**Background**
An automation brand sells drives and cables to builders of packaging and handling machines. It needs a brushless AC servo motor to go with them, made under contract. The motor drives one machine axis directly, with frequent fast starts and stops. The maker builds electric motors. It has machining, presswork, winding, moulding and assembly, and suppliers of castings, forgings, extrusions, sheet metal, powder parts, rubber, magnets, bearings and electronics.

**Goals**
- 4.18 N m continuous at stall, 11.1 N m peak, 5,000 rpm and 1.8 kW.
- Rotor inertia of 0.00015 kg m² at most.
- Absolute position over one turn, with 1,024 sine and cosine periods for the drive.
- A signal to the drive when the winding overheats.
- Bearing life of 20,000 hours at a mean 3,000 rpm, with 490 N of side load at the middle of the shaft end.
- A position sensor that can be exchanged without opening the bearings.
- 10,000 motors a year.

**Constraints**
- Mounting to IEC 60072-1: four M6 bolts on a 100 mm circle, and an 80 j6 pilot.
- Shaft end 16 k6 by 40 mm, with a 5 mm key and an M5 thread in its end.
- At most 200 mm long behind the mounting face. With the cable outlets pointing along the motor, at most 100 mm wide and 145 mm high.
- At most 5.5 kg.
- The brand's drive runs on 400 to 460 V. Its power and feedback cables have separate M23 plugs. On site, either cable must be able to leave towards the flange or away from it.
- Air up to 40 °C, with no fan or coolant. The motor is bolted to a metal machine plate.
- IP50. Users in dirtier places must be able to add a standard shaft lip seal.
- No holding brake.

# The design

**What the axis asks of the motor**

At 5,000 rpm, 1.8 kW is 1,800 / 524 = 3.4 N m, so stall sets the continuous torque and full speed sets the iron loss. The side load acts 37 mm in front of the front bearing's middle. With 115.5 mm between the bearings, the front one carries 490 × 152.5 / 115.5 = 647 N and the rear one 157 N. Without a fan, nearly all heat leaves through the housing and the machine plate.

**A thin, long rotor**

Torque grows with diameter squared times length, and inertia with diameter to the fourth times length. At a given torque, a thinner rotor is therefore lighter to accelerate. A 45 mm rotor would need only 57 mm of stack, but would bring the inertia to about 0.00017 kg m², over the limit. I take 39 mm over the magnet band and a 76 mm stack in a 40 mm bore, which leaves a gap of 0.47 mm. Peak shear at the bore is 11.1 / (2π × 0.02² × 0.076) = 58 kPa.

The core and the shaft inside it add 0.00006 kg m², the magnets 0.00005, and shaft ends, bearings, rings, band and encoder nearly 0.00002. The total is 0.00013.

Eight poles of N45SH magnets, 3 mm thick, sit on four sintered steel sleeves. Twelve teeth and eight poles cog 24 times a turn, every 15 degrees. The poles lie 3.75 degrees off the sleeve's keyway, and the two middle sleeves are turned over. The rows then sit 7.5 degrees apart, half a cogging period, so the main ripple cancels. This costs 1 − cos 15° = 3.4% of torque. Magnets cut on a slant would do the same job, but are harder to make than one sleeve used both ways.

At 5,000 rpm each 5.1 g magnet pulls outwards with 25 N. Glue holds it, and a 0.25 mm glass band backs up the glue at about 7 MPa.

**Twelve coils on one closed ring**

Separate teeth can be wound fuller, but they put twelve joints in the flux path and in the ring that the housing squeezes. I keep each lamination whole and wind through slot mouths of 2.4 mm. Each coil has 176 turns of wire, 0.42 mm over the enamel, in 42.6 mm² of slot: a fill of 57%.

The flux alternates at 4 × 5,000 / 60 = 333 Hz. Eddy loss goes with thickness squared, so 0.5 mm steel would double that part against 0.35 mm. I take 0.35 mm.

For 460 V, a PPSU liner covers each slot, glass-filled PPS caps cover the stack's ends, and a T-shaped wedge parts the two phases in every slot. An FR4 ring on the rear cap joins the 24 coil ends in star. Three thermal switches, one on each phase, open at 140 °C.

**Holding the stack when the housing is hot**

The housing is aluminium. Its 216 cm³ weigh 0.58 kg. In steel they would weigh 1.7 kg and take the motor to 5.7 kg, over the limit. A die-cast tube would need draft: one degree over 124.5 mm adds 2.2 mm to the wall. An extrusion needs none, and is sawn, bored and tapped.

The stack is shrunk in with 0.015 to 0.14 mm of interference. Aluminium outgrows steel by about 0.08 mm on this diameter at 90 K of heating, so a stack at the low end would come loose. Epoxy fills the seat and a 3 mm dowel keys it. At peak torque the dowel carries 11.1 / 0.04 = 278 N, or 39 MPa in shear.

**Fixed in front, floating behind**

The front bearing is a 6303, held by a circlip in the flange, so the output end stays put as the motor warms. The rear 6202 slides against a 60 N wave spring. The front bearing's basic life is (13.5 kN / 0.647 kN)³ million turns, or 50,000 hours at 3,000 rpm.

Rubbing seals would add an estimated 30 W at full speed, so the front bearing has gap seals and the rear one steel shields. The aluminium seats outgrow both outer rings, and an O-ring in each seat keeps the ring from creeping.

The C45 shaft is 17 mm at the front bearing. Bending there is 490 × 37 / 482 = 38 MPa, or 43 with peak torque. Trebled at the sharp shoulder it is about 130, under C45's fatigue strength of about 250.

**Two connectors and an encoder in 35.5 mm**

Connectors on opposite flanks would make the motor 88.6 + 2 × 41.5 = 172 mm wide. One behind the other, they would add a 27.8 mm base to the length and bring it to 208 mm. Side by side on top of the rear housing they span 67.2 mm and share their length with the encoder. Each elbow swivels 180 degrees. Pointing rearwards, its mouth lies 193 mm behind the mounting face.

The encoder is a bought optical unit on a 1 in 10 taper. A spring coupling stops its body from turning, and slotted feet let it be set to the magnets.

**What 10,000 a year pays for**

Flange, rear housing and cover are pressure die castings in A380. On the flange and rear housing, only seats, mating faces and holes are machined. The laminations come from a progressive die, the end caps from a mould and the sleeves from a powder press. The shaft is turned and ground. Bearings, magnets, encoder, connectors, plugs and fasteners are bought.

**Leads, assembly and service**

The wound stator drops into the hot housing from the rear. The rotor, already in its front bearing and flange, goes in from the front on a fixture that resists the magnets. The rear housing follows, then the wired connectors, encoder and cover.

The three phase leads loop round the encoder, long enough to bring their plug out past the cover face. The earth lead ends on a boss in the rear housing. Four screws open the cover and give access to all three plugs and the encoder's screws.

**Check against the brief**

- Torque: to be tested. I estimate 4.4 N m at 6.5 A and 11.7 N m at 19 A, both peak values.
- Speed and power: to be tested. I estimate 325 V between lines at 5,000 rpm, within a 400 V drive.
- Insulation for 460 V: not shown. Creepage is to be worked out and surge strength tested.
- Heat in 40 °C air: to be tested. At 1.8 kW I expect up to 123 °C in the winding and 108 °C at the encoder, which is rated for 115 °C. That leaves only 7 K. At the switches' 140 °C the encoder would reach about 122 °C, so one rating must change.
- Inertia: met, 0.00013 kg m² of 0.00015 allowed.
- Position signal and overheat signal: met, with 1,024 periods, one absolute turn and 140 °C switches.
- Bearing life: met by calculation, 50,000 hours against 20,000; grease life in this heat is to be worked out and tested.
- Encoder exchange: access is met. The taper locks itself, so the encoder's shaft needs a jacking thread, which isn't in the model yet; its release is to be tested.
- Mounting: bolt circle and holes are met, 100 and 7 mm. The pilot's limits are those of j6, 79.993 to 80.012 mm. A lower limit of 79.991 mm would suit the lathe better, but would fall 0.002 under j6. Whether the lathe holds the 0.019 mm this leaves it instead of 0.021 is to be tested: trial flanges must show it before the flange is released.
- Shaft end: met, 16.001 to 16.012 mm by 40, with 5 mm key and M5 thread.
- Size: met, at 179.8 mm behind the face (193 with the outlets pointing rearwards), 89.4 wide and 130.5 high, within 200, 100 and 145.
- Mass: met, 4.6 kg of 5.5.
- M23 cables in both directions: met.
- IP50: to be tested. O-rings are squeezed 17% and the cover's foam gasket 30%. The front bearing's 0.15 mm seal gap governs.
- Lip seal: its seat is long enough, but not yet to size. A 7 mm seal finds 6.25 mm of straight bore; DIN 3760 asks 5.95. Bore and shaft carry the bearing's N7 and m5 there, and must be eased to the seal's H8 and h11. The unhardened shaft misses the 55 HRC or so that a lip needs at 4.5 m/s, and must be hardened there. Friction heat at full speed and wear are to be tested.
- Brake: none, as asked.
- Volume: the processes suit 10,000 a year; the rates of winding and liner folding are to be tested.

Three more weak spots stay open. A push on the shaft's end is held only by the front bearing's grip, estimated at 1.3 kN or more; the buyer has yet to say what push to expect. The rear housing's lower corners are nearly 10 mm thick, where a casting may be porous; they must be cored out. Beside the lower cover screws, the gasket has a land of only 1.5 mm, which must be widened.

design.py (build123d, millimetres) builds the pieces and their assembly, and ends with product, the parts list, where each made piece names the folder of its shop programs. Its other words: bodies: what moves as one, the first standing still; joins: how the copies of a body hold; joints: a tree, each at 0 in the pose drawn; holds_by: the pair that keeps a setting, or hand, or load; flexible: thin and springy; cables: drawn only; order: each copy with the way it comes from, and how far; show: about six seconds of the product at work; stands: false if it is held, hung or bolted down; mounted: what a wall, door or bench holds; in_place: wound, tied or threaded where it sits; yearly: how many are made in a year; spec: the ratings, loads, sizes and flows of such a product; drives: what moves each axis; tools: tool points with their payload; tolerances: datums, sizes and fits that matter, by piece. Part 1 of 3:

FILE: design.py
"""Brushless AC servo motor, 100 mm frame: 4.18 N m, 5000 rpm, keyed shaft, absolute encoder, no brake."""
import functools
from itertools import combinations
from math import asin, atan2, copysign, cos, degrees, radians, sin, sqrt, tan

from build123d import *


# Motor frame: z runs rearward from the mounting face, y toward the connectors, x toward the power connector.
STOCK = 0.5  # machining stock on the die castings
LEAD, EDGE = 0.5, 0.3  # lead-in chamfer, broken edge

# Mounting face and shaft end to IEC 60072-1
FLANGE, FLANGE_T, FLANGE_R = 89.4, 10, 7
BOLT_CIRCLE, BOLT_HOLE = 100, 7
PILOT_D, PILOT_H, PILOT_BORE = 80, 2.7, 73
SHAFT_D, SHAFT_L, END_CHAMFER = 16, 40, 0.9
KEY_W, KEY_L, KEY_DEPTH, KEY_ANGLE, KEYWAY_W = 5, 25, 3, -72, 4.97  # DIN 6885, keyway P9
END_THREAD, END_TAPPED, END_DRILLED, END_SINK = 5, 12.5, 16, 6.2

# Front flange
HUB_D, HUB_MOUTH, MOUTH_DEPTH = 53.2, 47.8, 1  # the rest of the bore seats a DIN 3760 seal of 17 x 47 x 7
POCKET_DEPTH, WEB_T = 12.5, 2.5
PAD_Z, PAD_ANGLE, PAD_STEP_D, PAD_STEP_Z = 2, 32, 57, 1
EJECTOR_D, EJECTOR_CIRCLE, EJECTOR_ANGLE = 5.2, 65, 9
NOTCH_R, NOTCH_DEPTH, NOTCH_SLOPE = 4.2, 5.7, 50
FRONT_BEARING, FRONT_BEARING_Z = (17, 47, 14), 10  # 6303: bore, outside, width; the optional shaft seal goes in front of it
CLIP_GROOVE, CLIP_SLOT, CLIP_T, CLIP_ANGLE = 49.5, 1.85, 1.75, 45  # DIN 472
FRONT_HUB_D, FRONT_HUB_HOLE = 54.6, 41
CORING_D, CORING_FLOOR, CORED_HOLE, CORING_POCKET = 85, 3.5, 6.6, (42, 20.5, 27)  # the rim is cored from behind, under the housing's wall
SHIM = (37, 46.8, 0.2)  # DIN 988, chosen so that the circlip holds the bearing without end play
SHAFT_SHOULDER = FRONT_BEARING_Z + FRONT_BEARING[2]
FRONT_SHOULDER, FRONT_CREEP_Z = SHAFT_SHOULDER + SHIM[2], FRONT_BEARING_Z + FRONT_BEARING[2] / 2
CLIP_FLANK = FRONT_BEARING_Z - CLIP_T  # the groove's front flank, on which the circlip bears
FRONT_HUB_END = FRONT_SHOULDER + WEB_T

# Stator housing
HOUSING_AF, HOUSING_L, HOUSING_D, RIB_SPAN = 88.6, 124.5, 86, 56
GROOVE_FROM, GROOVE_AT, GROOVE_TO, GROOVE_DEPTH = 9.7, 15.1, 19, 3.8
TIE_CIRCLE, TIE_HOLE, TIE_THREAD = 94.4, 4.5, 4
FRONT_TIES, REAR_TIES = (60, 150, 240, 330), (30, 150, 240, 300)
TIE_TAPPED, TIE_DRILLED = 11, 14
FRONT_BORE, STATOR_D, REAR_BORE = 78.5, 80, 81.5
SPIGOT_L, SPIGOT_PLAY = 5, 0.04
CORD, CORD_GAP, CORD_SLOT, CORD_AT = 1.5, 1.25, 2, 2.2  # O-ring, its room and its place on the spigot
LABEL_L, LABEL_W, LABEL_T, LABEL_R, LABEL_AT = 35.5, 19, 0.1, 3, (107, 101)

# Rear housing, from its joint face
REAR_Z = FLANGE_T + HOUSING_L
REAR_L, REAR_PLATE, REAR_STEP, REAR_DRAFT = 35.5, 3, 0.25, 0.9  # the joint plate stands a step proud of the walls
PAD_W, CHEEK_TOP, FOOT_W, FOOT_SLOPE = 72.6, 17.9, 33, 24
FLUTES, FLUTE_DEPTH, FLUTE_L = ((12.8, 3.2), (-15.6, 4)), 1.8, 31  # place and half width; depth at the joint
REAR_WALL, PAD_WALL, PAD_RIB, COVER_BOSS_R = 3.2, 4.3, (5, 7.3), 3  # the ribs take the inner connector screws
REAR_BEARING, REAR_BEARING_Z, WAVE_H = (15, 35, 11), 127, 1.7  # 6202 and its spring
REAR_HUB_D, REAR_HUB_HOLE, REAR_HUB_TOP, REAR_SPIGOT_BORE = 43, 28, 8, 75
REAR_HUB_START = REAR_BEARING_Z - REAR_Z - LEAD
REAR_SHOULDER = REAR_BEARING_Z - REAR_Z + REAR_BEARING[2] + WAVE_H
PHASE_ANGLE, SENSOR_ANGLE, WINDOW_RADII, WINDOW_SPANS = 315, 240, (23.2, 37), (44, 28)
TAB_ANGLES, TAB_RADIUS, TAB_Z, TAB_BOSS_D = (90, 270), 29, 19, 6.4
TAB_THREAD, TAB_TAPPED, TAB_DRILLED = 3, 7.5, 9
EARTH_AT, EARTH_Z, EARTH_BOSS_D, SPOT_FACE_D = (31, 0), 7, 8.4, 10
RIB_ANGLES, RIB_W, RIB_H = (0, 30, 90, 150, 210, 270), 2.4, 3

# Encoder cover
GASKET_T, GASKET_SET, GASKET_LIP = 1, 0.7, 2  # closed-cell silicone foam: free, squeezed, and its overhang at the screw bosses
STANDOFF_D, GASKET_HOLE = 6, 6.1  # the cover is screwed down on stand-offs, which set the squeeze
LAND_RISE = 3.7  # the cavity's wall slants past the lower screws, and leaves the gasket a land inside their stand-offs
COVER_Z = REAR_Z + REAR_L + GASKET_SET
COVER_T, COVER_TOP, COVER_EDGE = 1.6, 42.3, 0.6
BEAD_D, BEAD_W, BEAD_H = 71.8, 3, 1.3
DOME_D, DOME_H, DOME_KNEE = 62.6, 9.1, (26.5, 6.2)
COVER_SCREWS = [(side * x, y) for x, y in ((29.7, 34.2), (39.6, -23.2)) for side in (1, -1)]
COVER_THREAD, COVER_HOLE, COVER_TAPPED, COVER_DRILLED = 3.5, 3.9, 8, 10

# M23 x 1 swivel connectors, from the middle of their base
CONNECTOR_X, CONNECTOR_Z, CONNECTOR_PITCH = 19.7, 153, 22.6
BASE_W, BASE_T, BASE_TOP, NECK_D, NECK_TOP = 27.8, 3.6, 9.3, 23.4, 12.6
SWIVEL_D, SWIVEL_TOP, SWIVEL_RANGE, PASSAGE_D, BASE_RING = 20.4, 16.6, 180, 17, 20
STEM_D, BARREL_D, BARREL_Y, BARREL_FRONT, BARREL_REAR = 24.8, 26.3, 26.4, -21.7, 14.8
ROOF_H, ROOF_W, CAP_SCREW_Z = (13.2, 15.1), (8.4, 9.6), 10.8
SEAM = [(-14.2, 12), (7.5, 33), (16, 38)]  # z and y of the joint between stem and cap
NOSE_D, NOSE_BORE, NOSE_L, NOSE_THREAD_L, NOSE_SPIGOT = 23, 20.6, 18.5, 12.5, 4
INSERT_Z, INSERT_L, PIN_END = 10, 8, 20  # from the mouth
NOSE_SHOULDER, SHROUD_END = 1.5, 23.5  # the power insert shrouds the crimps past the nose's shoulder
POWER_PINS = [(6, -0.6), (3, 4.9), (-3, 4.9), (-6, -0.6)]  # A, B, C, D
SPARE_CAVITIES = [(0, 1.4), (0, -2.3), (0, -5.9), (3.3, -4.6), (-3.3, -4.6)]
SIGNAL_RINGS, SIGNALS_FITTED = (6, 3.1), (1, 2, 3, 4, 5, 6, 9, 10, 13, 14)
BASE_THREAD, BASE_TAPPED, BASE_DRILLED, PORT_DEPTH = 2.5, 5.3, 6.2, 16  # the lead ports run on past the screw bosses

# Stator: 12 teeth, each needle wound with 176 turns of 0.375 wire (0.42 over the enamel), four in parallel to a phase
TEETH, STACK_Z, STACK_L, LAMINATION_T = 12, 37, 76, 0.35
LAYERS, HALF_PITCH = round(STACK_L / LAMINATION_T), 180 / TEETH
TOOTH_ANGLES = [k * 360 / TEETH for k in range(TEETH)]
SLOT_ANGLES = [angle + HALF_PITCH for angle in TOOTH_ANGLES]
STATOR_BORE, TOOTH_W, SHOE_ROOT, SHOE_TIP, SLOT_FLOOR, SLOT_MOUTH = 40, 5.8, 21.8, 20.6, 35.25, 2.4  # root and floor are measured along the tooth
SLOT_R, FLOOR_R = 0.6, 2
SHRINK_FIT, PEG_CIRCLE, PEG_HOLE, PEG_D, PEG_ANGLES = 0.09, 73.2, 2.2, 1.9, (60, 150, 210, 300)  # the caps go on one way only
DOWEL_D, DOWEL_L, DOWEL_Z, DOWEL_HOLE = 3, 6, 109, 2.98  # clocks the stack, and takes its torque when the hot housing grips less
DOWEL_TIP = HOUSING_AF / 2 - 0.1 - DOWEL_L
# Insulation for 460 V: every way from wire to iron is 3 long or more, and a wedge parts the two phases in each slot
LINER_T, LINER_PLAY, LINER_OVER, LINER_SHORT = 0.2, 0.05, 2.8, 0.25  # the film, its play in the stack, its overhang at each end, and how far it stops short of the slot's mouth
LINER_ROOM, LINER_L = LINER_T + LINER_PLAY, STACK_L + 2 * LINER_OVER
WEDGE_L, WEDGE_HEAD, WEDGE_WEB, WEDGE_PLAY = 90, 1.2, 1, 0.04
CAP_AF, CAP_CORNER_R, CAP_LEDGE, CAP_WALL_H, CAP_H = 76, 12, LINER_OVER + 0.1, 8.5, 11
SADDLE_H, SADDLE_R, GUIDE_AT, GUIDE_H = 3.8, 0.85, 21, 7.5
PILLAR_D, PILLAR_CIRCLE, PILLAR_ANGLES = 2.4, 75, SLOT_ANGLES[::2]
POST_D, POST_H, POST_ANGLES = 1.4, 4.5, (15, 135, 315)  # they enter the board 2 before the terminals do
TERMINAL_D, TERMINAL_L, TERMINAL_HOLE, TERMINAL_DEPTH, TERMINAL_AT = 1.04, 8, 1, 3, (36.5, 2.3)
COIL_FROM, COIL_TO, NEEDLE_LANE, WIRE_D, WRAP_H = 23.2, SLOT_FLOOR - LINER_ROOM, 2, 0.42, 1.5  # a coil side of 42.6 mm2 is 57% wire
SWITCH_SIZE, SWITCH_AT, SWITCH_TEETH = (6, 9, 3.2), 27.1, (7, 8, 9)  # with its sleeve; one on each phase
BOARD_D, BOARD_BORE, BOARD_T, LEAD_NOTCH = 79, 48, 1.6, (30, 5)  # reach and width of the notches for the switches' leads
BOARD_Z = STACK_Z + STACK_L + CAP_H
PHASE_SOCKET, PHASE_AT, PHASE_PITCH, PHASE_TOP = (10.6, 10.6, 13), 30, 5, 24  # its plug passes the lead port
PLUG_WALL, PLUG_PLAY, LATCH_W, LATCH_T, NIB_H, NIB_DROP = 0.8, 0.2, 3.4, 0.9, 0.6, 4
LATCH_PIVOT, LATCH_PRESS = 16.5, 1.8  # the latch rocks when a thumb presses its tail

# Rotor: 8 poles, north and south in turn, on four keyed sleeves; a pole faces phase U when the key points at the connectors
POLES, SKEW, ROW_WAYS = 8, 3.75, (1, -1, -1, 1)  # the poles lie off the keyway, and the two middle sleeves are turned over against cogging
SLEEVE_L = STACK_L / len(ROW_WAYS)
SLEEVE_BORE, CORE_D, CORE_PLAY, RING_FIT = 20, 32.5, 0.03, 0.06  # the sleeves slide on, with retaining compound
CORE_SEAT = SLEEVE_BORE - CORE_PLAY
CORE_KEY_W, CORE_KEY_L, CORE_KEY_DEPTH, CORE_KEYWAY_W, SLEEVE_KEYWAY = 6, 70, 3.5, 5.97, (6.06, 2.8)  # DIN 6885
SEAT_FIT, HOUSING_FIT = 0.01, 0.02  # bearings: m5 on the shaft, N7 in the flange, H7 in the rear housing
KEEPER_W, KEEPER_H = 1.5, 0.8
MAGNET_T, MAGNET_ARC, GLUE, BAND_T = 3, 39, 0.03, 0.25
RING_D, RING_T, RING_BORE = 38, 3, CORE_SEAT - RING_FIT
COLLAR_D, REAR_STEP_D, SHAFT_END = 23, 19.5, 141.5
SHAFT_GROOVE, SHAFT_SLOT, SHAFT_CLIP_T = 14.3, 1.1, 1  # DIN 471
CONE_D, CONE_L, CONE_TAPER, CONE_SINK = 9.25, 11, 0.1, 10.2
CONE_THREAD, CONE_TAPPED, CONE_DRILLED = 4, 21.5, 25

# Encoder, from the face of its torque plate's ring
ENCODER_Z, ENCODER_ANGLE = REAR_Z + REAR_HUB_TOP + 2, SENSOR_ANGLE - 90
ENCODER_D, ENCODER_BASE, ENCODER_H, ENCODER_FLOOR, ENCODER_SHAFT = 42, 1.5, 17.5, 10, 12
TAB_T, TAB_W, TAB_LEG_AT, TAB_RISE = 0.3, 16, 24, REAR_Z + TAB_Z - ENCODER_Z
PLATE_RING, BODY_LEG_AT, BODY_LEG_W, BODY_PAD = (16, 21), 22.2, 12, (8, 11)  # the ring's radii; the pads on which the body's legs are riveted
DISC_D, DISC_Z, DISC_T, CENTRE_SCREW_Z = 33, 13.5, 1, 7.5
ENCODER_SOCKET, SENSOR_SOCKET, ENCODER_SOCKET_AT, ENCODER_PLUG_FIT = (6, 15, 4.5), (6, 7, 4.5), 16, 0.04
ENCODER_PITCH, SENSOR_PITCH, PLUG_GRIP = 1.25, 2.5, 4

# Limits of the fits, under and over the size as drawn
OUTPUT_FIT, OUTPUT_LIMITS = 0.006, [-0.005, 0.006]  # the shaft end is ground to the middle of k6, IEC 60072-1
PILOT_LIMITS = [-0.007, 0.012]  # j6, IEC 60072-1
SEAT_LIMITS = [-0.003, 0.005]  # m5: the front bearing's grip holds the shaft against a push on its end
STACK_LIMITS = [-0.045, 0.05]  # every layer is tight in the housing's seat


def polar(radius, angle):
    return radius * cos(radians(angle)), radius * sin(radians(angle))


def turned_by(x, y, angle):
    return x * cos(radians(angle)) - y * sin(radians(angle)), x * sin(radians(angle)) + y * cos(radians(angle))


def outline(corners):
    """A face through corners (x, y), or (x, y, radius) where they are rounded."""
    with BuildSketch() as flat:
        Polygon(*[corner[:2] for corner in corners], align=None)
        for x, y, *radius in corners:
            if radius:
                fillet(flat.vertices().sort_by_distance((x, y, 0))[0], radius[0])
    return flat.sketch


def section(corners):
    """Half the section of a round piece, through (radius, z)."""
    return Plane.XZ * outline(corners)


def sector(inner, outer, span, corner=0):
    """Part of a ring, about +x."""
    with BuildSketch() as flat:
        Circle(outer)
        Circle(inner, mode=Mode.SUBTRACT)
        Polygon((0, 0), polar(2 * outer, -span / 2), polar(2 * outer, span / 2), align=None, mode=Mode.INTERSECT)
        if corner:
            fillet(flat.vertices(), corner)
    return flat.sketch


def drafted(plan, start, end, angle):
    """A prism from z = start to z = end, whose sides lean in by the draft angle."""
    with BuildPart() as prism:
        extrude(Pos(Z=start) * plan, end - start, dir=(0, 0, 1))
        sides = [face for face in prism.faces() if abs(face.normal_at().Z) < 0.1]
        draft(sides, Plane((0, 0, start), z_dir=(0, 0, end - start)), angle)
    return prism.part


def mirrored(half):
    """Corners of an outline that is symmetric about the y axis, from those of its right half."""
    return half + [(-x, y, *radius) for x, y, *radius in reversed(half)]


def tapped_hole(thread, pitch, tapped, drilled):
    """A blind tapped hole from z = 0 down, with the drill's point."""
    core = (thread - pitch) / 2
    with BuildPart() as hole:
        revolve(section([(0, 0), (thread / 2, 0), (thread / 2, -tapped), (core, -tapped), (core, -drilled), (0, -drilled - core * tan(radians(20)))]), Axis.Z)
    return hole.part


def spigot_profile(bore, face, way):
    """The turned spigot of an end shield with its O-ring groove, from the joint face to its tip."""
    r, floor = (bore - SPIGOT_PLAY) / 2, bore / 2 - CORD_GAP
    near, far = CORD_AT - CORD_SLOT / 2, CORD_AT + CORD_SLOT / 2
    return [(x, face + way * z) for x, z in ((r, 0), (r, near), (floor, near), (floor, far), (r, far), (r, SPIGOT_L - LEAD), (r - LEAD, SPIGOT_L))]


FRONT_TIE_AT = [polar(TIE_CIRCLE / 2, angle) for angle in FRONT_TIES]
REAR_TIE_AT = [polar(TIE_CIRCLE / 2, angle) for angle in REAR_TIES]
BOLT_AT = [polar(BOLT_CIRCLE / 2, 45 + 90 * k) for k in range(4)]
TAB_AT = [polar(TAB_RADIUS, angle) for angle in TAB_ANGLES]
BASE_CORNERS = [(x * CONNECTOR_PITCH / 2, z * CONNECTOR_PITCH / 2) for x in (1, -1) for z in (1, -1)]
PEG_AT = [polar(PEG_CIRCLE / 2, angle) for angle in PEG_ANGLES]
BOSSES = [*[(at, TAB_BOSS_D, TAB_Z) for at in TAB_AT], (EARTH_AT, EARTH_BOSS_D, EARTH_Z)]  # place, diameter, top
PORT_AT = [(side * CONNECTOR_X, CONNECTOR_Z - REAR_Z) for side in (1, -1)]
BASE_SCREW_AT = [(x + dx, z + dz) for x, z in PORT_AT for dx, dz in BASE_CORNERS]


# ---------------------------------------------------------------- housings

@functools.cache
def front_flange_casting():
    """The flange as it leaves the die, with stock on its faces, pilot, spigot and bores."""
    pilot, ring, hub = PILOT_D / 2 + STOCK, PILOT_BORE / 2, HUB_D / 2
    spigot, web = FRONT_BORE / 2 + STOCK, POCKET_DEPTH + WEB_T
    seat, hole = FRONT_BEARING[1] / 2 - STOCK, FRONT_HUB_HOLE / 2
    nose, back = -PILOT_H - STOCK, FLANGE_T + STOCK
    x, y = FRONT_TIE_AT[0]
    edge = FLANGE / 2 + 2
    heel = y - NOTCH_R / tan(radians(90 - NOTCH_SLOPE) / 2)
    with BuildPart() as casting:
        add(drafted(outline(mirrored([(FLANGE / 2, side * FLANGE / 2, FLANGE_R) for side in (-1, 1)])), back, -STOCK, 1))
        # pilot ring in front; spigot, web and bearing hub behind
        revolve(section([(0, nose), (pilot - 0.2, nose), (pilot, -STOCK, 0.8), (pilot + 1.5, -STOCK), (spigot, FLANGE_T), (spigot - 0.2, web), (FRONT_HUB_D / 2 + 0.4, web, 0.8),
                         (FRONT_HUB_D / 2, FRONT_HUB_END, 1), (0, FRONT_HUB_END)]), Axis.Z)
        # the cored bores, and the deep ring between pilot and hub, which four pads divide into pockets
        revolve(section([(0, nose), (ring + 0.05, nose), (ring - 0.2, PAD_Z, 0.6), (hub + 0.3, PAD_Z), (hub - 0.1, -STOCK), (seat + 0.3, -STOCK),
                         (seat - 0.3, FRONT_SHOULDER - STOCK, 0.8), (hole + 0.15, FRONT_SHOULDER - STOCK), (hole, FRONT_HUB_END), (0, FRONT_HUB_END)]), Axis.Z, mode=Mode.SUBTRACT)
        with BuildPart(mode=Mode.PRIVATE) as pocket:
            add(drafted(sector(hub + 0.3, ring - 0.15, 90 - PAD_ANGLE - 1, 1.8), PAD_Z - 0.7, POCKET_DEPTH, 4))
            fillet(pocket.faces().sort_by(Axis.Z)[-1].edges(), 1)
        with PolarLocations(0, 4):
            add(pocket.part, mode=Mode.SUBTRACT)
        with PolarLocations(0, 4, 45):  # each pad has a step at the hub, and is cored from behind
            add(drafted(sector(hub - 1, PAD_STEP_D / 2, PAD_ANGLE - 1.5), PAD_Z, PAD_STEP_Z, 15))
            add(drafted(sector(FRONT_HUB_D / 2 + 1.4, ring - 0.8, PAD_ANGLE - 8, 1.6), web, PAD_Z + WEB_T, 3), mode=Mode.SUBTRACT)
        with Locations(*[(*polar(EJECTOR_CIRCLE / 2, 45 + 90 * k + side * EJECTOR_ANGLE), PAD_Z) for k in range(4) for side in (1, -1)]):
            Cone(EJECTOR_D / 2 + 0.1, EJECTOR_D / 2 - 0.1, 0.4, mode=Mode.SUBTRACT)  # ejector marks
        revolve(section([(spigot, back), (spigot + 0.35, CORING_FLOOR, 0.8), (CORING_D / 2 - 0.35, CORING_FLOOR, 0.8), (CORING_D / 2, back)]), Axis.Z, mode=Mode.SUBTRACT)
        with Locations(*[(*at, FLANGE_T / 2) for at in BOLT_AT]):
            Cone(CORED_HOLE / 2, CORED_HOLE / 2 - 0.56, FLANGE_T + 2 * STOCK, mode=Mode.SUBTRACT)
        with PolarLocations(0, 4):  # pockets beside the ears, and notches for the screw heads
            far, low, high = CORING_POCKET
            heels = [(sqrt((CORING_D / 2 - 1.4) ** 2 - at**2), at, 0.6) for at in (high, low)]
            add(drafted(outline([(far, low, 1.5), (far, high, 1.5), *heels]), back, CORING_FLOOR + 0.5, 3), mode=Mode.SUBTRACT)
            notch = outline([(x + NOTCH_R, edge), (x + NOTCH_R - (edge - heel) / tan(radians(NOTCH_SLOPE)), edge), (x + NOTCH_R, heel, NOTCH_R)])
            add(drafted(notch, -STOCK, NOTCH_DEPTH, 3), mode=Mode.SUBTRACT)
    return casting.part


FLANGE_REACH = FLANGE / sqrt(2)
PILOT_PROFILE = [(PILOT_BORE / 2 - 1, -PILOT_H), (PILOT_D / 2 - LEAD, -PILOT_H), (PILOT_D / 2, LEAD - PILOT_H), (PILOT_D / 2, 0), (FLANGE_REACH, 0)]
FRONT_SEAT = (FRONT_BEARING[1] - HOUSING_FIT) / 2  # the outer ring is tight; when the hot flange lets go, an O-ring keeps it from creeping round
FRONT_BORE_PROFILE = [(HUB_MOUTH / 2 + EDGE, 0), (HUB_MOUTH / 2, EDGE), (HUB_MOUTH / 2, MOUTH_DEPTH), (FRONT_SEAT, MOUTH_DEPTH + 1),
                      (FRONT_SEAT, FRONT_SHOULDER), (FRONT_HUB_HOLE / 2 - 1, FRONT_SHOULDER)]
FRONT_SPIGOT = spigot_profile(FRONT_BORE, FLANGE_T, 1)


def make_front_flange():
    with BuildPart() as flange:
        add(front_flange_casting())
        # mounting face, pilot, hub face and bearing seat are turned in one chucking
        revolve(section([*PILOT_PROFILE, (FLANGE_REACH, -5), (PILOT_PROFILE[0][0], -5)]), Axis.Z, mode=Mode.SUBTRACT)
        revolve(section([(0, -1), (HUB_D / 2 + 1, -1), (HUB_D / 2 + 1, 0), *FRONT_BORE_PROFILE, (0, FRONT_SHOULDER)]), Axis.Z, mode=Mode.SUBTRACT)
        with Locations((0, 0, CLIP_FLANK + CLIP_SLOT / 2)):
            Cylinder(CLIP_GROOVE / 2, CLIP_SLOT, mode=Mode.SUBTRACT)
        with Locations((0, 0, FRONT_CREEP_Z)):
            Cylinder(FRONT_BEARING[1] / 2 + CORD_GAP, CORD_SLOT, mode=Mode.SUBTRACT)
        revolve(section([(FLANGE_REACH, FLANGE_T), *FRONT_SPIGOT, (FRONT_SPIGOT[-1][0], 20), (FLANGE_REACH, 20)]), Axis.Z, mode=Mode.SUBTRACT)
        with Locations(*BOLT_AT):
            Hole(BOLT_HOLE / 2)
        with Locations(*FRONT_TIE_AT):
            Hole(TIE_HOLE / 2)
    return flange.part


def housing_plan():
    """The extruded section: a tube with flat faces, relieved corners and two V grooves in each side."""
    side = HOUSING_AF / 2
    with BuildSketch() as plan:
        Circle(HOUSING_D / 2)
        RectangleRounded(HOUSING_AF, RIB_SPAN, 1.5)
        RectangleRounded(RIB_SPAN, HOUSING_AF, 1.5)
        fillet([v for v in plan.vertices() if abs(Vector(v).length - HOUSING_D / 2) < 0.01], 3)
        for x in (1, -1):
            for y in (1, -1):
                add(outline([(x * side, y * GROOVE_FROM), (x * (side - GROOVE_DEPTH), y * GROOVE_AT, 1), (x * side, y * GROOVE_TO)]), mode=Mode.SUBTRACT)
    return plan.sketch


STACK_SHOULDER = STACK_Z - FLANGE_T
HOUSING_BORE_PROFILE = [(REAR_BORE / 2 + LEAD, HOUSING_L), (REAR_BORE / 2, HOUSING_L - 2 * LEAD), (REAR_BORE / 2, STACK_SHOULDER + STACK_L + 2),
                        (STATOR_D / 2, STACK_SHOULDER + STACK_L + 1), (STATOR_D / 2, STACK_SHOULDER), (FRONT_BORE / 2, STACK_SHOULDER),
                        (FRONT_BORE / 2, 2 * LEAD), (FRONT_BORE / 2 + LEAD, 0)]


def make_stator_housing():
    with BuildPart() as housing:
        extrude(housing_plan(), HOUSING_L)
        # two registers and the stator's seat with its shoulder
        revolve(section([(0, HOUSING_L), *HOUSING_BORE_PROFILE, (0, 0)]), Axis.Z, mode=Mode.SUBTRACT)
        with Locations(*[Location((x, y, 0), (180, 0, 0)) for x, y in FRONT_TIE_AT], *[Location((x, y, HOUSING_L)) for x, y in REAR_TIE_AT]):
            add(tapped_hole(TIE_THREAD, 0.7, TIE_TAPPED, TIE_DRILLED), mode=Mode.SUBTRACT)
        with Locations(Plane((HOUSING_AF / 2, 0, DOWEL_Z - FLANGE_T), z_dir=(1, 0, 0))):  # under the label
            Hole(DOWEL_HOLE / 2, DOWEL_L)
    return housing.part


REAR_TAPER = REAR_STEP + (REAR_L + STOCK) * tan(radians(REAR_DRAFT))  # what step and draft take off each side


def rear_plan(inset, top, lugs=False):
    """Outline of the rear housing, inset all round: connector pad, two cheeks and a foot, or with the screw lugs of its joint plate."""
    side, pad, ring, low = HOUSING_AF / 2 - inset, PAD_W / 2 - inset, HOUSING_D / 2 - inset, inset - RIB_SPAN / 2
    foot = FOOT_W / 2 - inset * tan(radians(45 - FOOT_SLOPE / 2))
    spread = 12 * tan(radians(FOOT_SLOPE))
    with BuildSketch() as plan:
        Circle(ring)
        Rectangle(HOUSING_AF, HOUSING_AF, align=(Align.CENTER, Align.MIN), mode=Mode.SUBTRACT)
        Rectangle(2 * pad, top, align=(Align.CENTER, Align.MIN))
        with Locations((0, low)):
            Rectangle(2 * side, (RIB_SPAN / 2 if lugs else CHEEK_TOP) - inset - low, align=(Align.CENTER, Align.MIN))
        if lugs:
            Rectangle(RIB_SPAN, side, align=(Align.CENTER, Align.MAX))
        else:
            Polygon((-foot, -side), (foot, -side), (foot + spread, 12 - side), (-foot - spread, 12 - side), align=None)
        ends = [(edge @ end, edge % end) for edge in plan.edges() for end in (0, 1)]
        corners = [a for (a, into), (b, out) in combinations(ends, 2) if (a - b).length < 0.001 and into.cross(out).length > 0.05]
        fillet([plan.vertices().sort_by_distance(corner)[0] for corner in corners], 2)
    return plan.sketch


def cavity_plan(boss, ribs=True):
    """The mouth of the encoder cavity, which keeps clear of the cover's screws by boss; the pad is cored out between its ribs and into its corners."""
    side, pad, cheek = [size - REAR_TAPER - REAR_WALL for size in (HOUSING_AF / 2, PAD_W / 2, CHEEK_TOP)]
    (high_x, high_y), (_, low_y) = COVER_SCREWS[::2]
    rib, half, top, tip = CONNECTOR_X - CONNECTOR_PITCH / 2, PAD_RIB[0] / 2, HOUSING_AF / 2 - PAD_WALL, HOUSING_AF / 2 - PAD_RIB[1]
    along_pad = [(high_x - boss, high_y + 0.5, 2), (rib + CONNECTOR_PITCH - half + 0.5, top, 2), (rib + half, top, 1.9), (rib + half, tip, 1), (rib - half, tip, 1), (rib - half, top, 1.9)]
    return outline(mirrored([(9, -side, 4), (24, -31.3, 20), (side, low_y + boss + LAND_RISE, 2), (side, cheek, 2), (pad, cheek, 4),
                             (pad, high_y - boss, 2), (high_x - boss, high_y - boss, 3), *(along_pad if ribs else [(high_x - boss, tip, 2)])]))


@functools.cache
def rear_housing_casting():
    """The rear housing as it leaves the die, with stock on its joint faces, spigot, bearing seat, bosses and connector pad."""
    top, mouth = HOUSING_AF / 2 + REAR_TAPER - REAR_STEP + STOCK / 2, REAR_L + STOCK
    hub, seat, hole, spigot = REAR_HUB_D / 2, REAR_BEARING[1] / 2 - STOCK, REAR_HUB_HOLE / 2, REAR_BORE / 2 + STOCK
    with BuildPart() as casting:
        add(drafted(rear_plan(REAR_STEP, top), -STOCK, mouth, REAR_DRAFT))
        add(drafted(rear_plan(0, top, lugs=True), -STOCK, REAR_PLATE, REAR_DRAFT))
        for side in (1, -1):  # the housing's grooves fade out along the cheeks
            for y, half in FLUTES:
                x = HOUSING_AF / 2
                wide = half * (1 + 0.2 / FLUTE_DEPTH)
                flute = outline([(side * (x + 0.2), y - wide), (side * (x + 0.2), y + wide), (side * (x - FLUTE_DEPTH), y)])
                extrude(Pos(Z=-STOCK) * flute, mouth + 1, dir=(side * (FLUTE_DEPTH - REAR_TAPER), 0, FLUTE_L), mode=Mode.SUBTRACT)
        with BuildPart(mode=Mode.SUBTRACT) as cavity:  # for the encoder
            add(drafted(cavity_plan(COVER_BOSS_R), mouth, REAR_PLATE, 1.7))
            fillet(cavity.faces().sort_by(Axis.Z)[0].edges(), 0.8)
        # spigot and bearing hub
        revolve(section([(REAR_SPIGOT_BORE / 2 - 0.15, 0), (REAR_SPIGOT_BORE / 2 + 0.15, -SPIGOT_L), (spigot - 0.2, -SPIGOT_L), (spigot, 0)]), Axis.Z)
        revolve(section([(0, REAR_HUB_START - STOCK), (hub - 0.4, REAR_HUB_START - STOCK), (hub, -STOCK, 1.5), (hub + 1.8, -STOCK),
                         (hub + 1.8, REAR_PLATE), (hub, REAR_PLATE, 1.5), (hub - 0.3, REAR_HUB_TOP, 1.5), (0, REAR_HUB_TOP)]), Axis.Z)
        # ribs, bosses for the encoder's tabs and the earth lug
        with Locations(*[Rot(Z=angle - 90) for angle in RIB_ANGLES]):
            add(drafted(outline(mirrored([(RIB_W / 2, hub - 2), (RIB_W / 2, HOUSING_D / 2 - 2.8)])), REAR_PLATE, REAR_PLATE + RIB_H, 3))
        for (x, y), d, height in BOSSES:
            with Locations((x, y, REAR_PLATE)):
                Cone(d / 2 + 0.03 * height, d / 2, height + STOCK - REAR_PLATE, align=(Align.CENTER, Align.CENTER, Align.MIN))
        revolve(section([(0, REAR_HUB_START - STOCK), (seat + 0.2, REAR_HUB_START - STOCK), (seat - 0.25, REAR_SHOULDER - STOCK), (hole + 0.2, REAR_SHOULDER - STOCK),
                         (hole, REAR_HUB_TOP), (0, REAR_HUB_TOP)]), Axis.Z, mode=Mode.SUBTRACT)
        # windows for the phase socket and the thermal switches' leads
        for angle, span in zip((PHASE_ANGLE, SENSOR_ANGLE), WINDOW_SPANS):
            add(drafted(Rot(Z=angle) * sector(*WINDOW_RADII, span, 2), REAR_PLATE, -STOCK, 3), mode=Mode.SUBTRACT)
    return casting.part


REAR_SPIGOT = spigot_profile(REAR_BORE, 0, -1)
REAR_SEAT = (REAR_BEARING[1] + HOUSING_FIT) / 2  # the outer ring slides, and an O-ring keeps it from creeping round
CREEP_RING_Z = REAR_BEARING_Z - REAR_Z + REAR_BEARING[2] / 2
REAR_BORE_PROFILE = [(REAR_SEAT + LEAD, REAR_HUB_START), (REAR_SEAT, REAR_HUB_START + LEAD), (REAR_SEAT, REAR_SHOULDER), (REAR_HUB_HOLE / 2 - 1, REAR_SHOULDER)]


def make_rear_housing():
    pad = Plane((0, HOUSING_AF / 2, 0), x_dir=(1, 0, 0), z_dir=(0, 1, 0))
    with BuildPart() as housing:
        add(rear_housing_casting())
        # joint face, spigot and bearing seat are turned in one chucking
        revolve(section([(FLANGE_REACH, 0), *REAR_SPIGOT, (REAR_SPIGOT[-1][0], -10), (FLANGE_REACH, -10)]), Axis.Z, mode=Mode.SUBTRACT)
        revolve(section([(0, -10), (REAR_HUB_D / 2 + 1, -10), (REAR_HUB_D / 2 + 1, REAR_HUB_START), *REAR_BORE_PROFILE, (0, REAR_SHOULDER)]), Axis.Z, mode=Mode.SUBTRACT)
        with Locations((0, 0, CREEP_RING_Z)):
            Cylinder(REAR_BEARING[1] / 2 + CORD_GAP, CORD_SLOT, mode=Mode.SUBTRACT)
        # bosses, cover face and connector pad are milled
        with Locations(*[(x, y, top + STOCK) for (x, y), _, top in BOSSES]):
            Cylinder(SPOT_FACE_D / 2, 2 * STOCK, mode=Mode.SUBTRACT)
        split(bisect_by=Plane.XY.offset(REAR_L), keep=Keep.BOTTOM)
        split(bisect_by=pad, keep=Keep.BOTTOM)
        with Locations(*[(x, y, REAR_PLATE) for x, y in REAR_TIE_AT]):
            Hole(TIE_HOLE / 2, REAR_PLATE + 1)
        with Locations(*[(x, y, REAR_L) for x, y in COVER_SCREWS]):
            add(tapped_hole(COVER_THREAD, 0.6, COVER_TAPPED, COVER_DRILLED), mode=Mode.SUBTRACT)
        with Locations(*[(x, y, TAB_Z) for x, y in TAB_AT]):
            add(tapped_hole(TAB_THREAD, 0.5, TAB_TAPPED, TAB_DRILLED), mode=Mode.SUBTRACT)
        with Locations((*EARTH_AT, EARTH_Z)):
            Hole(TIE_THREAD / 2, EARTH_Z + 1)
        with Locations(pad):
            with Locations(*[(x, -z) for x, z in PORT_AT]):
                Hole(PASSAGE_D / 2, PORT_DEPTH)
            with Locations(*[(x, -z) for x, z in BASE_SCREW_AT]):
                add(tapped_hole(BASE_THREAD, 0.45, BASE_TAPPED, BASE_DRILLED), mode=Mode.SUBTRACT)
    return housing.part


def make_encoder_cover():
    def dome(wall):
        rim, (knee_r, knee_z), top = DOME_D / 2 - wall, DOME_KNEE, DOME_H - wall
        knee = (knee_r - 0.3 * wall, knee_z - 0.95 * wall)
        with BuildSketch(Plane.XZ) as half:
            with BuildLine():
                crown = TangentArc((0, top), knee, tangent=(1, 0))
                TangentArc(knee, (rim, COVER_T - wall), tangent=crown % 1)
                Polyline((rim, COVER_T - wall), (0, COVER_T - wall), (0, top))
            make_face()
        return half.sketch

    with BuildPart() as cover:
        add(drafted(rear_plan(REAR_TAPER, COVER_TOP), 0, COVER_T, 3))
        fillet(cover.faces().sort_by(Axis.Z)[-1].edges(), COVER_EDGE)
        revolve(dome(0), Axis.Z)
        with BuildSketch(Plane.XZ):  # bead round the dome
            with BuildLine():
                ThreePointArc(((BEAD_D - BEAD_W) / 2, COVER_T), (BEAD_D / 2, COVER_T + BEAD_H), ((BEAD_D + BEAD_W) / 2, COVER_T))
                Line(((BEAD_D + BEAD_W) / 2, COVER_T), ((BEAD_D - BEAD_W) / 2, COVER_T))
            make_face()
        revolve(axis=Axis.Z)
        revolve(dome(COVER_T), Axis.Z, mode=Mode.SUBTRACT)
        with Locations(*[(x, y, -GASKET_SET) for x, y in COVER_SCREWS]):
            Cone(STANDOFF_D / 2 - 0.03, STANDOFF_D / 2, GASKET_SET, align=(Align.CENTER, Align.CENTER, Align.MIN))
            Cone(COVER_HOLE / 2 + 0.1, COVER_HOLE / 2, GASKET_SET + COVER_T, align=(Align.CENTER, Align.CENTER, Align.MIN), mode=Mode.SUBTRACT)
    return cover.part


def gasket_rim():
    """The cover's outline, less the two corners where a hole would leave no web."""
    with BuildSketch() as rim:
        add(rear_plan(REAR_TAPER, COVER_TOP))
        for x, y in COVER_SCREWS[2:]:
            with Locations((x + copysign(GASKET_HOLE / 2, x), y - GASKET_HOLE / 2)):
                RectangleRounded(2 * GASKET_HOLE, 2 * GASKET_HOLE, GASKET_HOLE / 2, mode=Mode.SUBTRACT)
    return rim.sketch


def make_cover_gasket():
    with BuildPart() as gasket:
        with BuildSketch():
            add(gasket_rim())
            add(cavity_plan(COVER_BOSS_R + GASKET_LIP, ribs=False), mode=Mode.SUBTRACT)
            with Locations(*COVER_SCREWS[:2]):
                Circle(GASKET_HOLE / 2, mode=Mode.SUBTRACT)
        extrude(amount=GASKET_T)
    return gasket.part


def make_warning_label():
    with BuildPart() as label:
        with BuildSketch():
            RectangleRounded(LABEL_L, LABEL_W, LABEL_R)
        extrude(amount=LABEL_T)
    return label.part


# ---------------------------------------------------------------- stator

def both_sides(side):
    """Corners of an outline that is symmetric about the x axis, from those of its upper half; the last lies on the axis."""
    return side + [(x, -y, *radius) for x, y, *radius in reversed(side[:-1])]


def on_flank(along, inset=0):
    """A point of the slot about +x: so far along the tooth, and inset from its flank."""
    return turned_by(along, -TOOTH_W / 2 - inset, HALF_PITCH)


def slot_middle(along):
    return along / cos(radians(HALF_PITCH)), 0


SHOE_SLOPE = degrees(atan2(on_flank(SHOE_ROOT)[1] - SLOT_MOUTH / 2, on_flank(SHOE_ROOT)[0] - SHOE_TIP))


def slot_wall(inset=0, short=0):
    """Half the slot's wall, inset: from short of the shoe's tip, by the shoe's root and the tooth's foot, to the middle of the floor."""
    x, y = turned_by(short, -inset, SHOE_SLOPE)
    root = SHOE_ROOT + inset * tan(radians(SHOE_SLOPE - HALF_PITCH) / 2)
    return [(SHOE_TIP + x, SLOT_MOUTH / 2 + y), (*on_flank(root, inset), SLOT_R - inset), (*on_flank(SLOT_FLOOR - inset, inset), SLOT_R - inset),
            (*slot_middle(SLOT_FLOOR - inset), FLOOR_R - inset)]


def slot_corners():
    """One slot about +x, from inside the bore round to inside the bore."""
    return both_sides([(STATOR_BORE / 2 - 1, SLOT_MOUTH / 2), *slot_wall()])


def dowel_notch():
    floor, half = DOWEL_TIP - 0.2, DOWEL_D / 2 + 0.05
    return outline([(floor, -half, 0.3), (STATOR_D / 2 + 0.5, -half), (STATOR_D / 2 + 0.5, half), (floor, half, 0.3)])


def make_stator_lamination():
    with BuildPart() as lamination:
        with BuildSketch():
            Circle((STATOR_D + SHRINK_FIT) / 2)
            Circle(STATOR_BORE / 2, mode=Mode.SUBTRACT)
            with PolarLocations(0, TEETH, HALF_PITCH):
                add(outline(slot_corners()), mode=Mode.SUBTRACT)
            with Locations(*PEG_AT):
                Circle(PEG_HOLE / 2, mode=Mode.SUBTRACT)
            add(dowel_notch(), mode=Mode.SUBTRACT)
        extrude(amount=LAMINATION_T)
    return lamination.part


def make_slot_liner():  # lines floor, flanks and the backs of both shoes
    outer, inner = [both_sides(slot_wall(inset, LINER_SHORT)) for inset in (LINER_PLAY, LINER_ROOM)]
    with BuildPart() as liner:
        extrude(outline(outer + inner[::-1]), LINER_L, dir=(0, 0, 1))
    return liner.part


def wedge_plan():
    """The head shuts the slot under both coils; the web stands between them, in the needle's lane."""
    inset, top = LINER_ROOM + WEDGE_PLAY, COIL_FROM - WEDGE_PLAY
    crook, tip = [slot_middle(along)[0] - WEDGE_WEB / 2 * tan(radians(HALF_PITCH)) for along in (top, COIL_TO - 0.1)]
    side = [slot_middle(top - WEDGE_HEAD), (*on_flank(top - WEDGE_HEAD, inset), 0.2), (*on_flank(top, inset), 0.2), (crook, WEDGE_WEB / 2, 0.2), (tip, WEDGE_WEB / 2, 0.4)]
    return outline(side + [(x, -y, *radius) for x, y, *radius in reversed(side[1:])])


def make_slot_wedge():
    with BuildPart() as wedge:
        extrude(wedge_plan(), WEDGE_L, dir=(0, 0, 1))
    return wedge.part


def twelve_sided(apothem, corner):
    """A flat across the foot of each tooth."""
    return outline([(*polar(slot_middle(apothem)[0], angle), corner) for angle in SLOT_ANGLES])


SADDLE_W = TOOTH_W + 2 * LINER_ROOM
TERMINALS = [[turned_by(TERMINAL_AT[0], side * TERMINAL_AT[1], angle) for side in (1, -1)] for angle in TOOTH_ANGLES]  # start and finish of each coil
TERMINAL_PLACES = sum(TERMINALS, [])
POST_AT = [polar(PILLAR_CIRCLE / 2, angle) for angle in POST_ANGLES]

def make_end_cap():
    low, rim = (Align.CENTER, Align.CENTER, Align.MIN), twelve_sided(CAP_AF / 2, CAP_CORNER_R)
    with BuildPart() as cap:
        # the foot stands between the liners' ends; wall and saddles lap over them, and so hold them lengthwise
        with BuildSketch():
            add(rim)
            add(twelve_sided(SLOT_FLOOR + 0.05, FLOOR_R), mode=Mode.SUBTRACT)
            with PolarLocations(GUIDE_AT, TEETH):
                Rectangle(SLOT_FLOOR + 1 - GUIDE_AT, TOOTH_W - 0.1, align=(Align.MIN, Align.CENTER))
        extrude(amount=CAP_LEDGE)
        add(drafted(rim - twelve_sided(COIL_TO, FLOOR_R), CAP_LEDGE, CAP_WALL_H, 0.6))
        with BuildPart(mode=Mode.PRIVATE) as tooth:  # saddle under the end turns, and the guide that keeps the first turn off the shoe
            saddle = outline(mirrored([(SADDLE_W / 2, CAP_LEDGE), (SADDLE_W / 2, SADDLE_H, SADDLE_R)]))
            extrude(Plane.YZ.offset(GUIDE_AT + 1) * saddle, SLOT_FLOOR - GUIDE_AT, dir=(1, 0, 0))
            guide = outline([(x, side * SADDLE_W / 2) for x, side in ((GUIDE_AT, -1), (COIL_FROM, -1), (COIL_FROM, 1), (GUIDE_AT, 1))])
            add(drafted(guide, CAP_LEDGE, GUIDE_H, 0.8))
        with PolarLocations(0, TEETH):
            add(tooth.part)
        with Locations(*PEG_AT):  # pegs into the stack
            Cone(PEG_D / 2 - 0.1, PEG_D / 2, 3, align=(Align.CENTER, Align.CENTER, Align.MAX))
        with Locations(*[(*polar(PILLAR_CIRCLE / 2, angle), CAP_WALL_H) for angle in PILLAR_ANGLES]):  # pillars under the board
            Cone(PILLAR_D / 2, PILLAR_D / 2 - 0.05, CAP_H - CAP_WALL_H, align=low)
        with BuildPart(mode=Mode.PRIVATE) as post:  # posts through it, with a lead-in
            revolve(section([(0, 0), (POST_D / 2, 0), (POST_D / 2 - 0.03, POST_H - 1), (POST_D / 2 - 0.3, POST_H), (0, POST_H)]), Axis.Z)
        with Locations(*[(x, y, CAP_H) for x, y in POST_AT]):
            add(post.part)
        with Locations(*[(x, y, CAP_WALL_H) for x, y in TERMINAL_PLACES]):
            Hole(TERMINAL_HOLE / 2, TERMINAL_DEPTH)
    return cap.part


def make_terminal_pin():
    with BuildPart() as pin:
        Cylinder(TERMINAL_D / 2, TERMINAL_L, align=(Align.CENTER, Align.CENTER, Align.MIN))
        chamfer(pin.edges().filter_by(GeomType.CIRCLE), EDGE)
    return pin.part


def coil_build(along):
    """How thick the winding lies, so far along the tooth: it leaves half the needle's lane free."""
    return along * tan(radians(HALF_PITCH)) - NEEDLE_LANE / 2 / cos(radians(HALF_PITCH)) - SADDLE_W / 2


def make_coil():  # on the tooth along +x, about the middle of the stack
    length, wrap_z = STACK_L + 2 * SADDLE_H, STACK_L / 2 + CAP_WALL_H
    with BuildPart() as coil:
        for along in (COIL_FROM, COIL_TO):
            with BuildSketch(Plane.YZ.offset(along)):
                build = coil_build(along)
                RectangleRounded(SADDLE_W + 2 * build, length + 2 * build, SADDLE_R + build)
        loft(ruled=True)
        with BuildSketch(Plane.YZ):
            RectangleRounded(SADDLE_W, length, SADDLE_R)
        extrude(amount=COIL_TO, mode=Mode.SUBTRACT)
        chamfer(coil.faces().sort_by(Axis.X)[-1].inner_wires()[0].edges(), SLOT_R - LINER_ROOM)
        for side in (1, -1):  # start and finish, wrapped round their terminals and soldered
            x, y = TERMINAL_AT[0], side * TERMINAL_AT[1]
            with Locations((x, y, wrap_z)):
                Cylinder(TERMINAL_D / 2 + WIRE_D, WRAP_H, align=(Align.CENTER, Align.CENTER, Align.MIN))
            with BuildSketch(Plane.YZ.offset(COIL_TO - 1)):
                with Locations((y, wrap_z + 0.6 * WIRE_D)):
                    Circle(WIRE_D / 2)
            extrude(amount=x + 1 - COIL_TO)
            with Locations((x, y, wrap_z)):
                Cylinder(TERMINAL_D / 2, 2 * WRAP_H, mode=Mode.SUBTRACT)
    return coil.part


POWER_LEAD, SIGNAL_LEAD, SENSOR_LEAD = 2, 0.9, 1.2  # over the insulation


def make_thermal_switch():  # sealed in its insulating sleeve, with a lead at each end
    _, length, height = SWITCH_SIZE
    with BuildPart() as switch:
        Box(*SWITCH_SIZE, align=(Align.CENTER, Align.CENTER, Align.MIN))
        fillet(switch.edges().filter_by(Axis.Y), 0.8)
        with Locations(*[Plane((0, side * length / 2, height / 2), z_dir=(0, side, 0)) for side in (1, -1)]):
            Hole(SENSOR_LEAD / 2 + 0.05, 0.5)
    return switch.part


PHASE_WAYS = [(x * PHASE_PITCH / 2, y * PHASE_PITCH / 2) for x, y in ((1, -1), (1, 1), (-1, 1))]  # U, V, W; the fourth way is blank
PHASE_PADS = [turned_by(PHASE_AT + x, y, PHASE_ANGLE) for x, y in PHASE_WAYS]
NOTCH_ANGLES = SLOT_ANGLES[SWITCH_TEETH[0] - 1], SLOT_ANGLES[SWITCH_TEETH[-1]]
TERMINAL_PAD_HOLE, PHASE_HOLE, POST_HOLE = 1.3, 1.6, 1.5


def board_plan():
    reach, width = LEAD_NOTCH
    with BuildSketch() as plan:
        Circle(BOARD_D / 2)
        Circle(BOARD_BORE / 2, mode=Mode.SUBTRACT)
        with Locations(*[Rot(Z=angle) * Pos(reach / 2, 0) for angle in NOTCH_ANGLES]):
            SlotOverall(reach, width, mode=Mode.SUBTRACT)
        with Locations(*POST_AT):
            Circle(POST_HOLE / 2, mode=Mode.SUBTRACT)
    return plan.sketch


def make_connection_board():  # joins the coils in star, and carries nothing but the phases
    with BuildPart() as board:
        extrude(board_plan(), BOARD_T)
        for places, hole in ((TERMINAL_PLACES, TERMINAL_PAD_HOLE), (PHASE_PADS, PHASE_HOLE)):
            with Locations(*places):
                Hole(hole / 2)
    return board.part


def make_phase_socket():  # a shrouded header that stands through the bulkhead, with a keyway and a nib for the plug's latch
    depth, width, height = PHASE_SOCKET
    with BuildPart() as socket:
        Box(depth, width, height, align=(Align.CENTER, Align.CENTER, Align.MIN))
        with BuildSketch(Plane.XY.offset(2)):
            Rectangle(depth - 2 * PLUG_WALL, width - 2 * PLUG_WALL)
            with Locations((0, -width / 2)):
                Rectangle(2, 2)
        extrude(amount=height, mode=Mode.SUBTRACT)
        nib = [(0, 0), (NIB_H, 0), (NIB_H, 0.3), (0, 1.5)]
        extrude(Plane.YZ * outline([(width / 2 + out, height - NIB_DROP + z) for out, z in nib]), LATCH_W / 2, both=True)
        with Locations(*PHASE_WAYS):
            Cylinder(PHASE_HOLE / 2 - 0.15, BOARD_T + 0.6, align=(Align.CENTER, Align.CENTER, Align.MAX))
    return socket.part


def make_phase_plug():  # keyed, with a grip, a rocking thumb latch and a mouth for each lead
    depth, width, height = PHASE_SOCKET
    with BuildPart() as plug:
        with BuildSketch(Plane.XY.offset(2)):
            Rectangle(depth - 2 * PLUG_WALL - PLUG_PLAY, width - 2 * PLUG_WALL - PLUG_PLAY)
            with Locations((0, 1 - width / 2)):
                Rectangle(1.8, 2)
        extrude(amount=height - 2)
        chamfer(plug.faces().sort_by(Axis.Z)[0].edges(), EDGE)
        with BuildSketch(Plane.XY.offset(height)):
            RectangleRounded(depth, width, 1)
        extrude(amount=PHASE_TOP - height)
        catch, arm = height - NIB_DROP - PLUG_PLAY, NIB_H + 0.1
        latch = [(0, LATCH_PIVOT), (arm, LATCH_PIVOT), (LATCH_PRESS, PHASE_TOP), (LATCH_PRESS + LATCH_T, PHASE_TOP), (arm + LATCH_T, LATCH_PIVOT), (arm + LATCH_T, catch - 1.2),
                 (arm, catch - 1.2), (0.1, catch - 0.4), (0.1, catch), (arm, catch), (arm, LATCH_PIVOT - LATCH_T), (0, LATCH_PIVOT - LATCH_T)]
        extrude(Plane.YZ * outline([(width / 2 + out, z) for out, z in latch]), LATCH_W / 2, both=True)
        with Locations(*[(x, y, PHASE_TOP) for x, y in PHASE_WAYS]):
            Hole(POWER_LEAD / 2 + 0.1, 1)
    return plug.part


# ---------------------------------------------------------------- rotor

CORE_FROM, CORE_TO = STACK_Z - RING_T, STACK_Z + STACK_L + RING_T
STACK_MIDDLE, CORE_KEY_FLOOR, CORE_KEYWAY_L = STACK_Z + STACK_L / 2, SLEEVE_BORE / 2 - CORE_KEY_DEPTH, CORE_KEY_L + 0.3
SEAT_END = CORE_TO + 1.5  # room for the sleeves' scatter in length
CLIP_Z = REAR_BEARING_Z + REAR_BEARING[2]
# Ground seats, front to rear: diameter, from, to
SHAFT_SEATS = {"output": (SHAFT_D + OUTPUT_FIT, -SHAFT_L, 0), "front bearing": (FRONT_BEARING[0] + SEAT_FIT, 0, SHAFT_SHOULDER),
               "core": (CORE_SEAT, CORE_FROM, SEAT_END + 1), "rear bearing": (REAR_BEARING[0] + SEAT_FIT, REAR_BEARING_Z, SHAFT_END)}


def shaft_profile(stock=0.0):
    """The shaft's outside from front to rear, with grinding stock on its seats."""
    output, front, core, rear = [d / 2 for d, _, _ in SHAFT_SEATS.values()]
    collar, step = COLLAR_D / 2, REAR_STEP_D / 2
    return [(output - END_CHAMFER, -SHAFT_L), (output + stock, END_CHAMFER + stock - SHAFT_L), (output + stock, 0), (front + stock, LEAD),
            (front + stock, SHAFT_SHOULDER), (collar - EDGE, SHAFT_SHOULDER), (collar, SHAFT_SHOULDER + EDGE),
            (collar, CORE_FROM - EDGE), (collar - EDGE, CORE_FROM), (core + stock, CORE_FROM), (core + stock, SEAT_END - stock / (core - step)), (step, SEAT_END + 1),
            (step, REAR_BEARING_Z - EDGE), (step - EDGE, REAR_BEARING_Z), (rear + stock, REAR_BEARING_Z), (rear + stock, SHAFT_END - LEAD - stock), (rear - LEAD, SHAFT_END)]


def make_shaft():  # both keyways lie toward +x
    cone = (CONE_D - CONE_L * CONE_TAPER) / 2
    with BuildPart() as shaft:
        revolve(section([(0, -SHAFT_L), *shaft_profile(), (0, SHAFT_END)]), Axis.Z)
        # circlip groove, encoder cone and its draw thread
        revolve(section([(SHAFT_GROOVE / 2, CLIP_Z), (CORE_SEAT / 2, CLIP_Z), (CORE_SEAT / 2, CLIP_Z + SHAFT_SLOT), (SHAFT_GROOVE / 2, CLIP_Z + SHAFT_SLOT)]), Axis.Z, mode=Mode.SUBTRACT)
        with Locations((0, 0, SHAFT_END)):
            Cone(cone, CONE_D / 2, CONE_L, align=(Align.CENTER, Align.CENTER, Align.MAX), mode=Mode.SUBTRACT)
            Cone(0, CONE_SINK / 2, CONE_SINK / 2 / tan(radians(30)), align=(Align.CENTER, Align.CENTER, Align.MAX), mode=Mode.SUBTRACT)
            add(tapped_hole(CONE_THREAD, 0.7, CONE_TAPPED, CONE_DRILLED), mode=Mode.SUBTRACT)
        with Locations(Location((0, 0, -SHAFT_L), (180, 0, 0))):  # tapped centre hole, DIN 332 D
            add(tapped_hole(END_THREAD, 0.8, END_TAPPED, END_DRILLED), mode=Mode.SUBTRACT)
            Cone(0, END_SINK / 2, END_SINK / 2 / tan(radians(30)), align=(Align.CENTER, Align.CENTER, Align.MAX), mode=Mode.SUBTRACT)
        with BuildSketch(Plane.YZ.offset(SHAFT_D / 2 - KEY_DEPTH)):
            with Locations((0, -SHAFT_L)):
                SlotCenterToCenter(2 * KEY_L, KEYWAY_W, rotation=90)
        extrude(amount=KEY_DEPTH + 1, mode=Mode.SUBTRACT)
        with BuildSketch(Plane.YZ.offset(CORE_KEY_FLOOR)):
            with Locations((0, STACK_MIDDLE)):
                SlotOverall(CORE_KEYWAY_L, CORE_KEYWAY_W, rotation=90)
        extrude(amount=CORE_KEY_DEPTH + 1, mode=Mode.SUBTRACT)
    return shaft.part


def sleeve_plan():
    """Outside of a rotor sleeve, with a keeper between each two magnets."""
    with BuildSketch() as plan:
        Circle(CORE_D / 2)
        with PolarLocations(CORE_D / 2, POLES, SKEW + 180 / POLES):
            RectangleRounded(2 * KEEPER_H, KEEPER_W, 0.3)
    return plan.sketch


def sleeve_opening(bore):
    width, depth = SLEEVE_KEYWAY
    with BuildSketch() as opening:
        Circle(bore / 2)
        RectangleRounded(SLEEVE_BORE / 2 + depth, width, 0.25, align=(Align.MIN, Align.CENTER))
    return opening.sketch


def rotor_sleeve(bore):
    """With its bore as pressed or as reamed, a lead-in at both ends, and a dimple that shows which way up it lies."""
    r = SLEEVE_BORE / 2
    with BuildPart() as sleeve:
        extrude(sleeve_plan() - sleeve_opening(bore), SLEEVE_L)
        for face, way in ((0, 1), (SLEEVE_L, -1)):
            revolve(section([(0, face), (r + EDGE, face), (r, face + way * EDGE), (0, face + way * EDGE)]), Axis.Z, mode=Mode.SUBTRACT)
        with Locations((-(r + CORE_D / 2) / 2, 0, SLEEVE_L)):
            Cone(0.7, 1, EDGE, align=(Align.CENTER, Align.CENTER, Align.MAX), mode=Mode.SUBTRACT)
    return sleeve.part


def make_rotor_sleeve():
    return rotor_sleeve(SLEEVE_BORE)


def make_magnet():
    with BuildPart() as magnet:
        extrude(sector(CORE_D / 2 + GLUE, CORE_D / 2 + MAGNET_T, MAGNET_ARC, 0.3), SLEEVE_L - 0.2)
    return magnet.part


def make_magnet_band():
    with BuildPart() as band:
        with BuildSketch():
            Circle(CORE_D / 2 + MAGNET_T + GLUE + BAND_T)
            Circle(CORE_D / 2 + MAGNET_T + GLUE, mode=Mode.SUBTRACT)
        extrude(amount=STACK_L)
    return band.part


def make_balance_ring():
    with BuildPart() as ring:
        with BuildSketch():
            Circle(RING_D / 2)
            Circle(RING_BORE / 2, mode=Mode.SUBTRACT)
        extrude(amount=RING_T)
        chamfer(ring.faces().sort_by(Axis.Z)[0].edges(), LEAD)
    return ring.part


# ---------------------------------------------------------------- encoder, a bought unit

def make_encoder_body():
    r, bore = ENCODER_D / 2, ENCODER_SHAFT / 2 + 0.03
    with BuildPart() as body:
        revolve(section([(bore, ENCODER_BASE), (r - 1, ENCODER_BASE), (r, ENCODER_BASE + 1), (r, ENCODER_H - 2), (r - 2, ENCODER_H - 2), (r - 2, ENCODER_FLOOR), (bore, ENCODER_FLOOR)]), Axis.Z)
        with Locations((0, 0, BODY_PAD[0])):
            with PolarLocations(BODY_LEG_AT, 2, TAB_ANGLES[0] + 90 - ENCODER_ANGLE):  # pads for the torque plate
                Box(2.6, BODY_LEG_W, BODY_PAD[1] - BODY_PAD[0], align=(Align.MAX, Align.CENTER, Align.MIN))
        with Locations((0, 0, ENCODER_FLOOR)):
            with PolarLocations(r - 2, 3, 60):  # posts under the board
                Cylinder(1.9, ENCODER_H - ENCODER_FLOOR, align=(Align.CENTER, Align.CENTER, Align.MIN))
            with Locations((-DISC_D / 2 + 3, 0)):  # lamp under the disc
                Cylinder(2.5, DISC_Z - ENCODER_FLOOR - 0.8, align=(Align.CENTER, Align.CENTER, Align.MIN))
    return body.part


def folded_strip(line, width):
    """Spring strip about a middle line of (x, z), with a radius at each fold."""
    with BuildPart() as strip:
        with BuildSketch(Plane.XZ):
            with BuildLine():
                FilletPolyline(*line, radius=2 * TAB_T)
            trace(line_width=TAB_T)
        extrude(amount=width / 2, both=True)
    return strip.part


def make_encoder_torque_plate():  # a spring coupling: stiff in torsion, its ring gives along the shaft and each pair of legs across it
    inner, outer = PLATE_RING
    middle = TAB_T / 2
    with BuildPart() as plate:
        with BuildSketch():
            Circle(outer)
            Circle(inner, mode=Mode.SUBTRACT)
        extrude(amount=TAB_T)
        with PolarLocations(0, 2):  # two legs stand on the housing's bosses
            add(folded_strip([(inner + 1, middle), (TAB_LEG_AT, middle), (TAB_LEG_AT, TAB_RISE + middle), (TAB_RADIUS + 4, TAB_RISE + middle)], TAB_W))
        with PolarLocations(0, 2, 90):  # two are riveted to the encoder's body
            add(folded_strip([(inner + 1, middle), (BODY_LEG_AT + middle, middle), (BODY_LEG_AT + middle, BODY_PAD[1])], BODY_LEG_W))
        with BuildSketch(Plane.XY.offset(TAB_RISE)):  # slots, which let the encoder be set to the magnets
            with PolarLocations(0, 2):
                add(sector(TAB_RADIUS - 1.6, TAB_RADIUS + 1.6, 22, 1.5))
        extrude(amount=TAB_T, mode=Mode.SUBTRACT)
    return plate.part
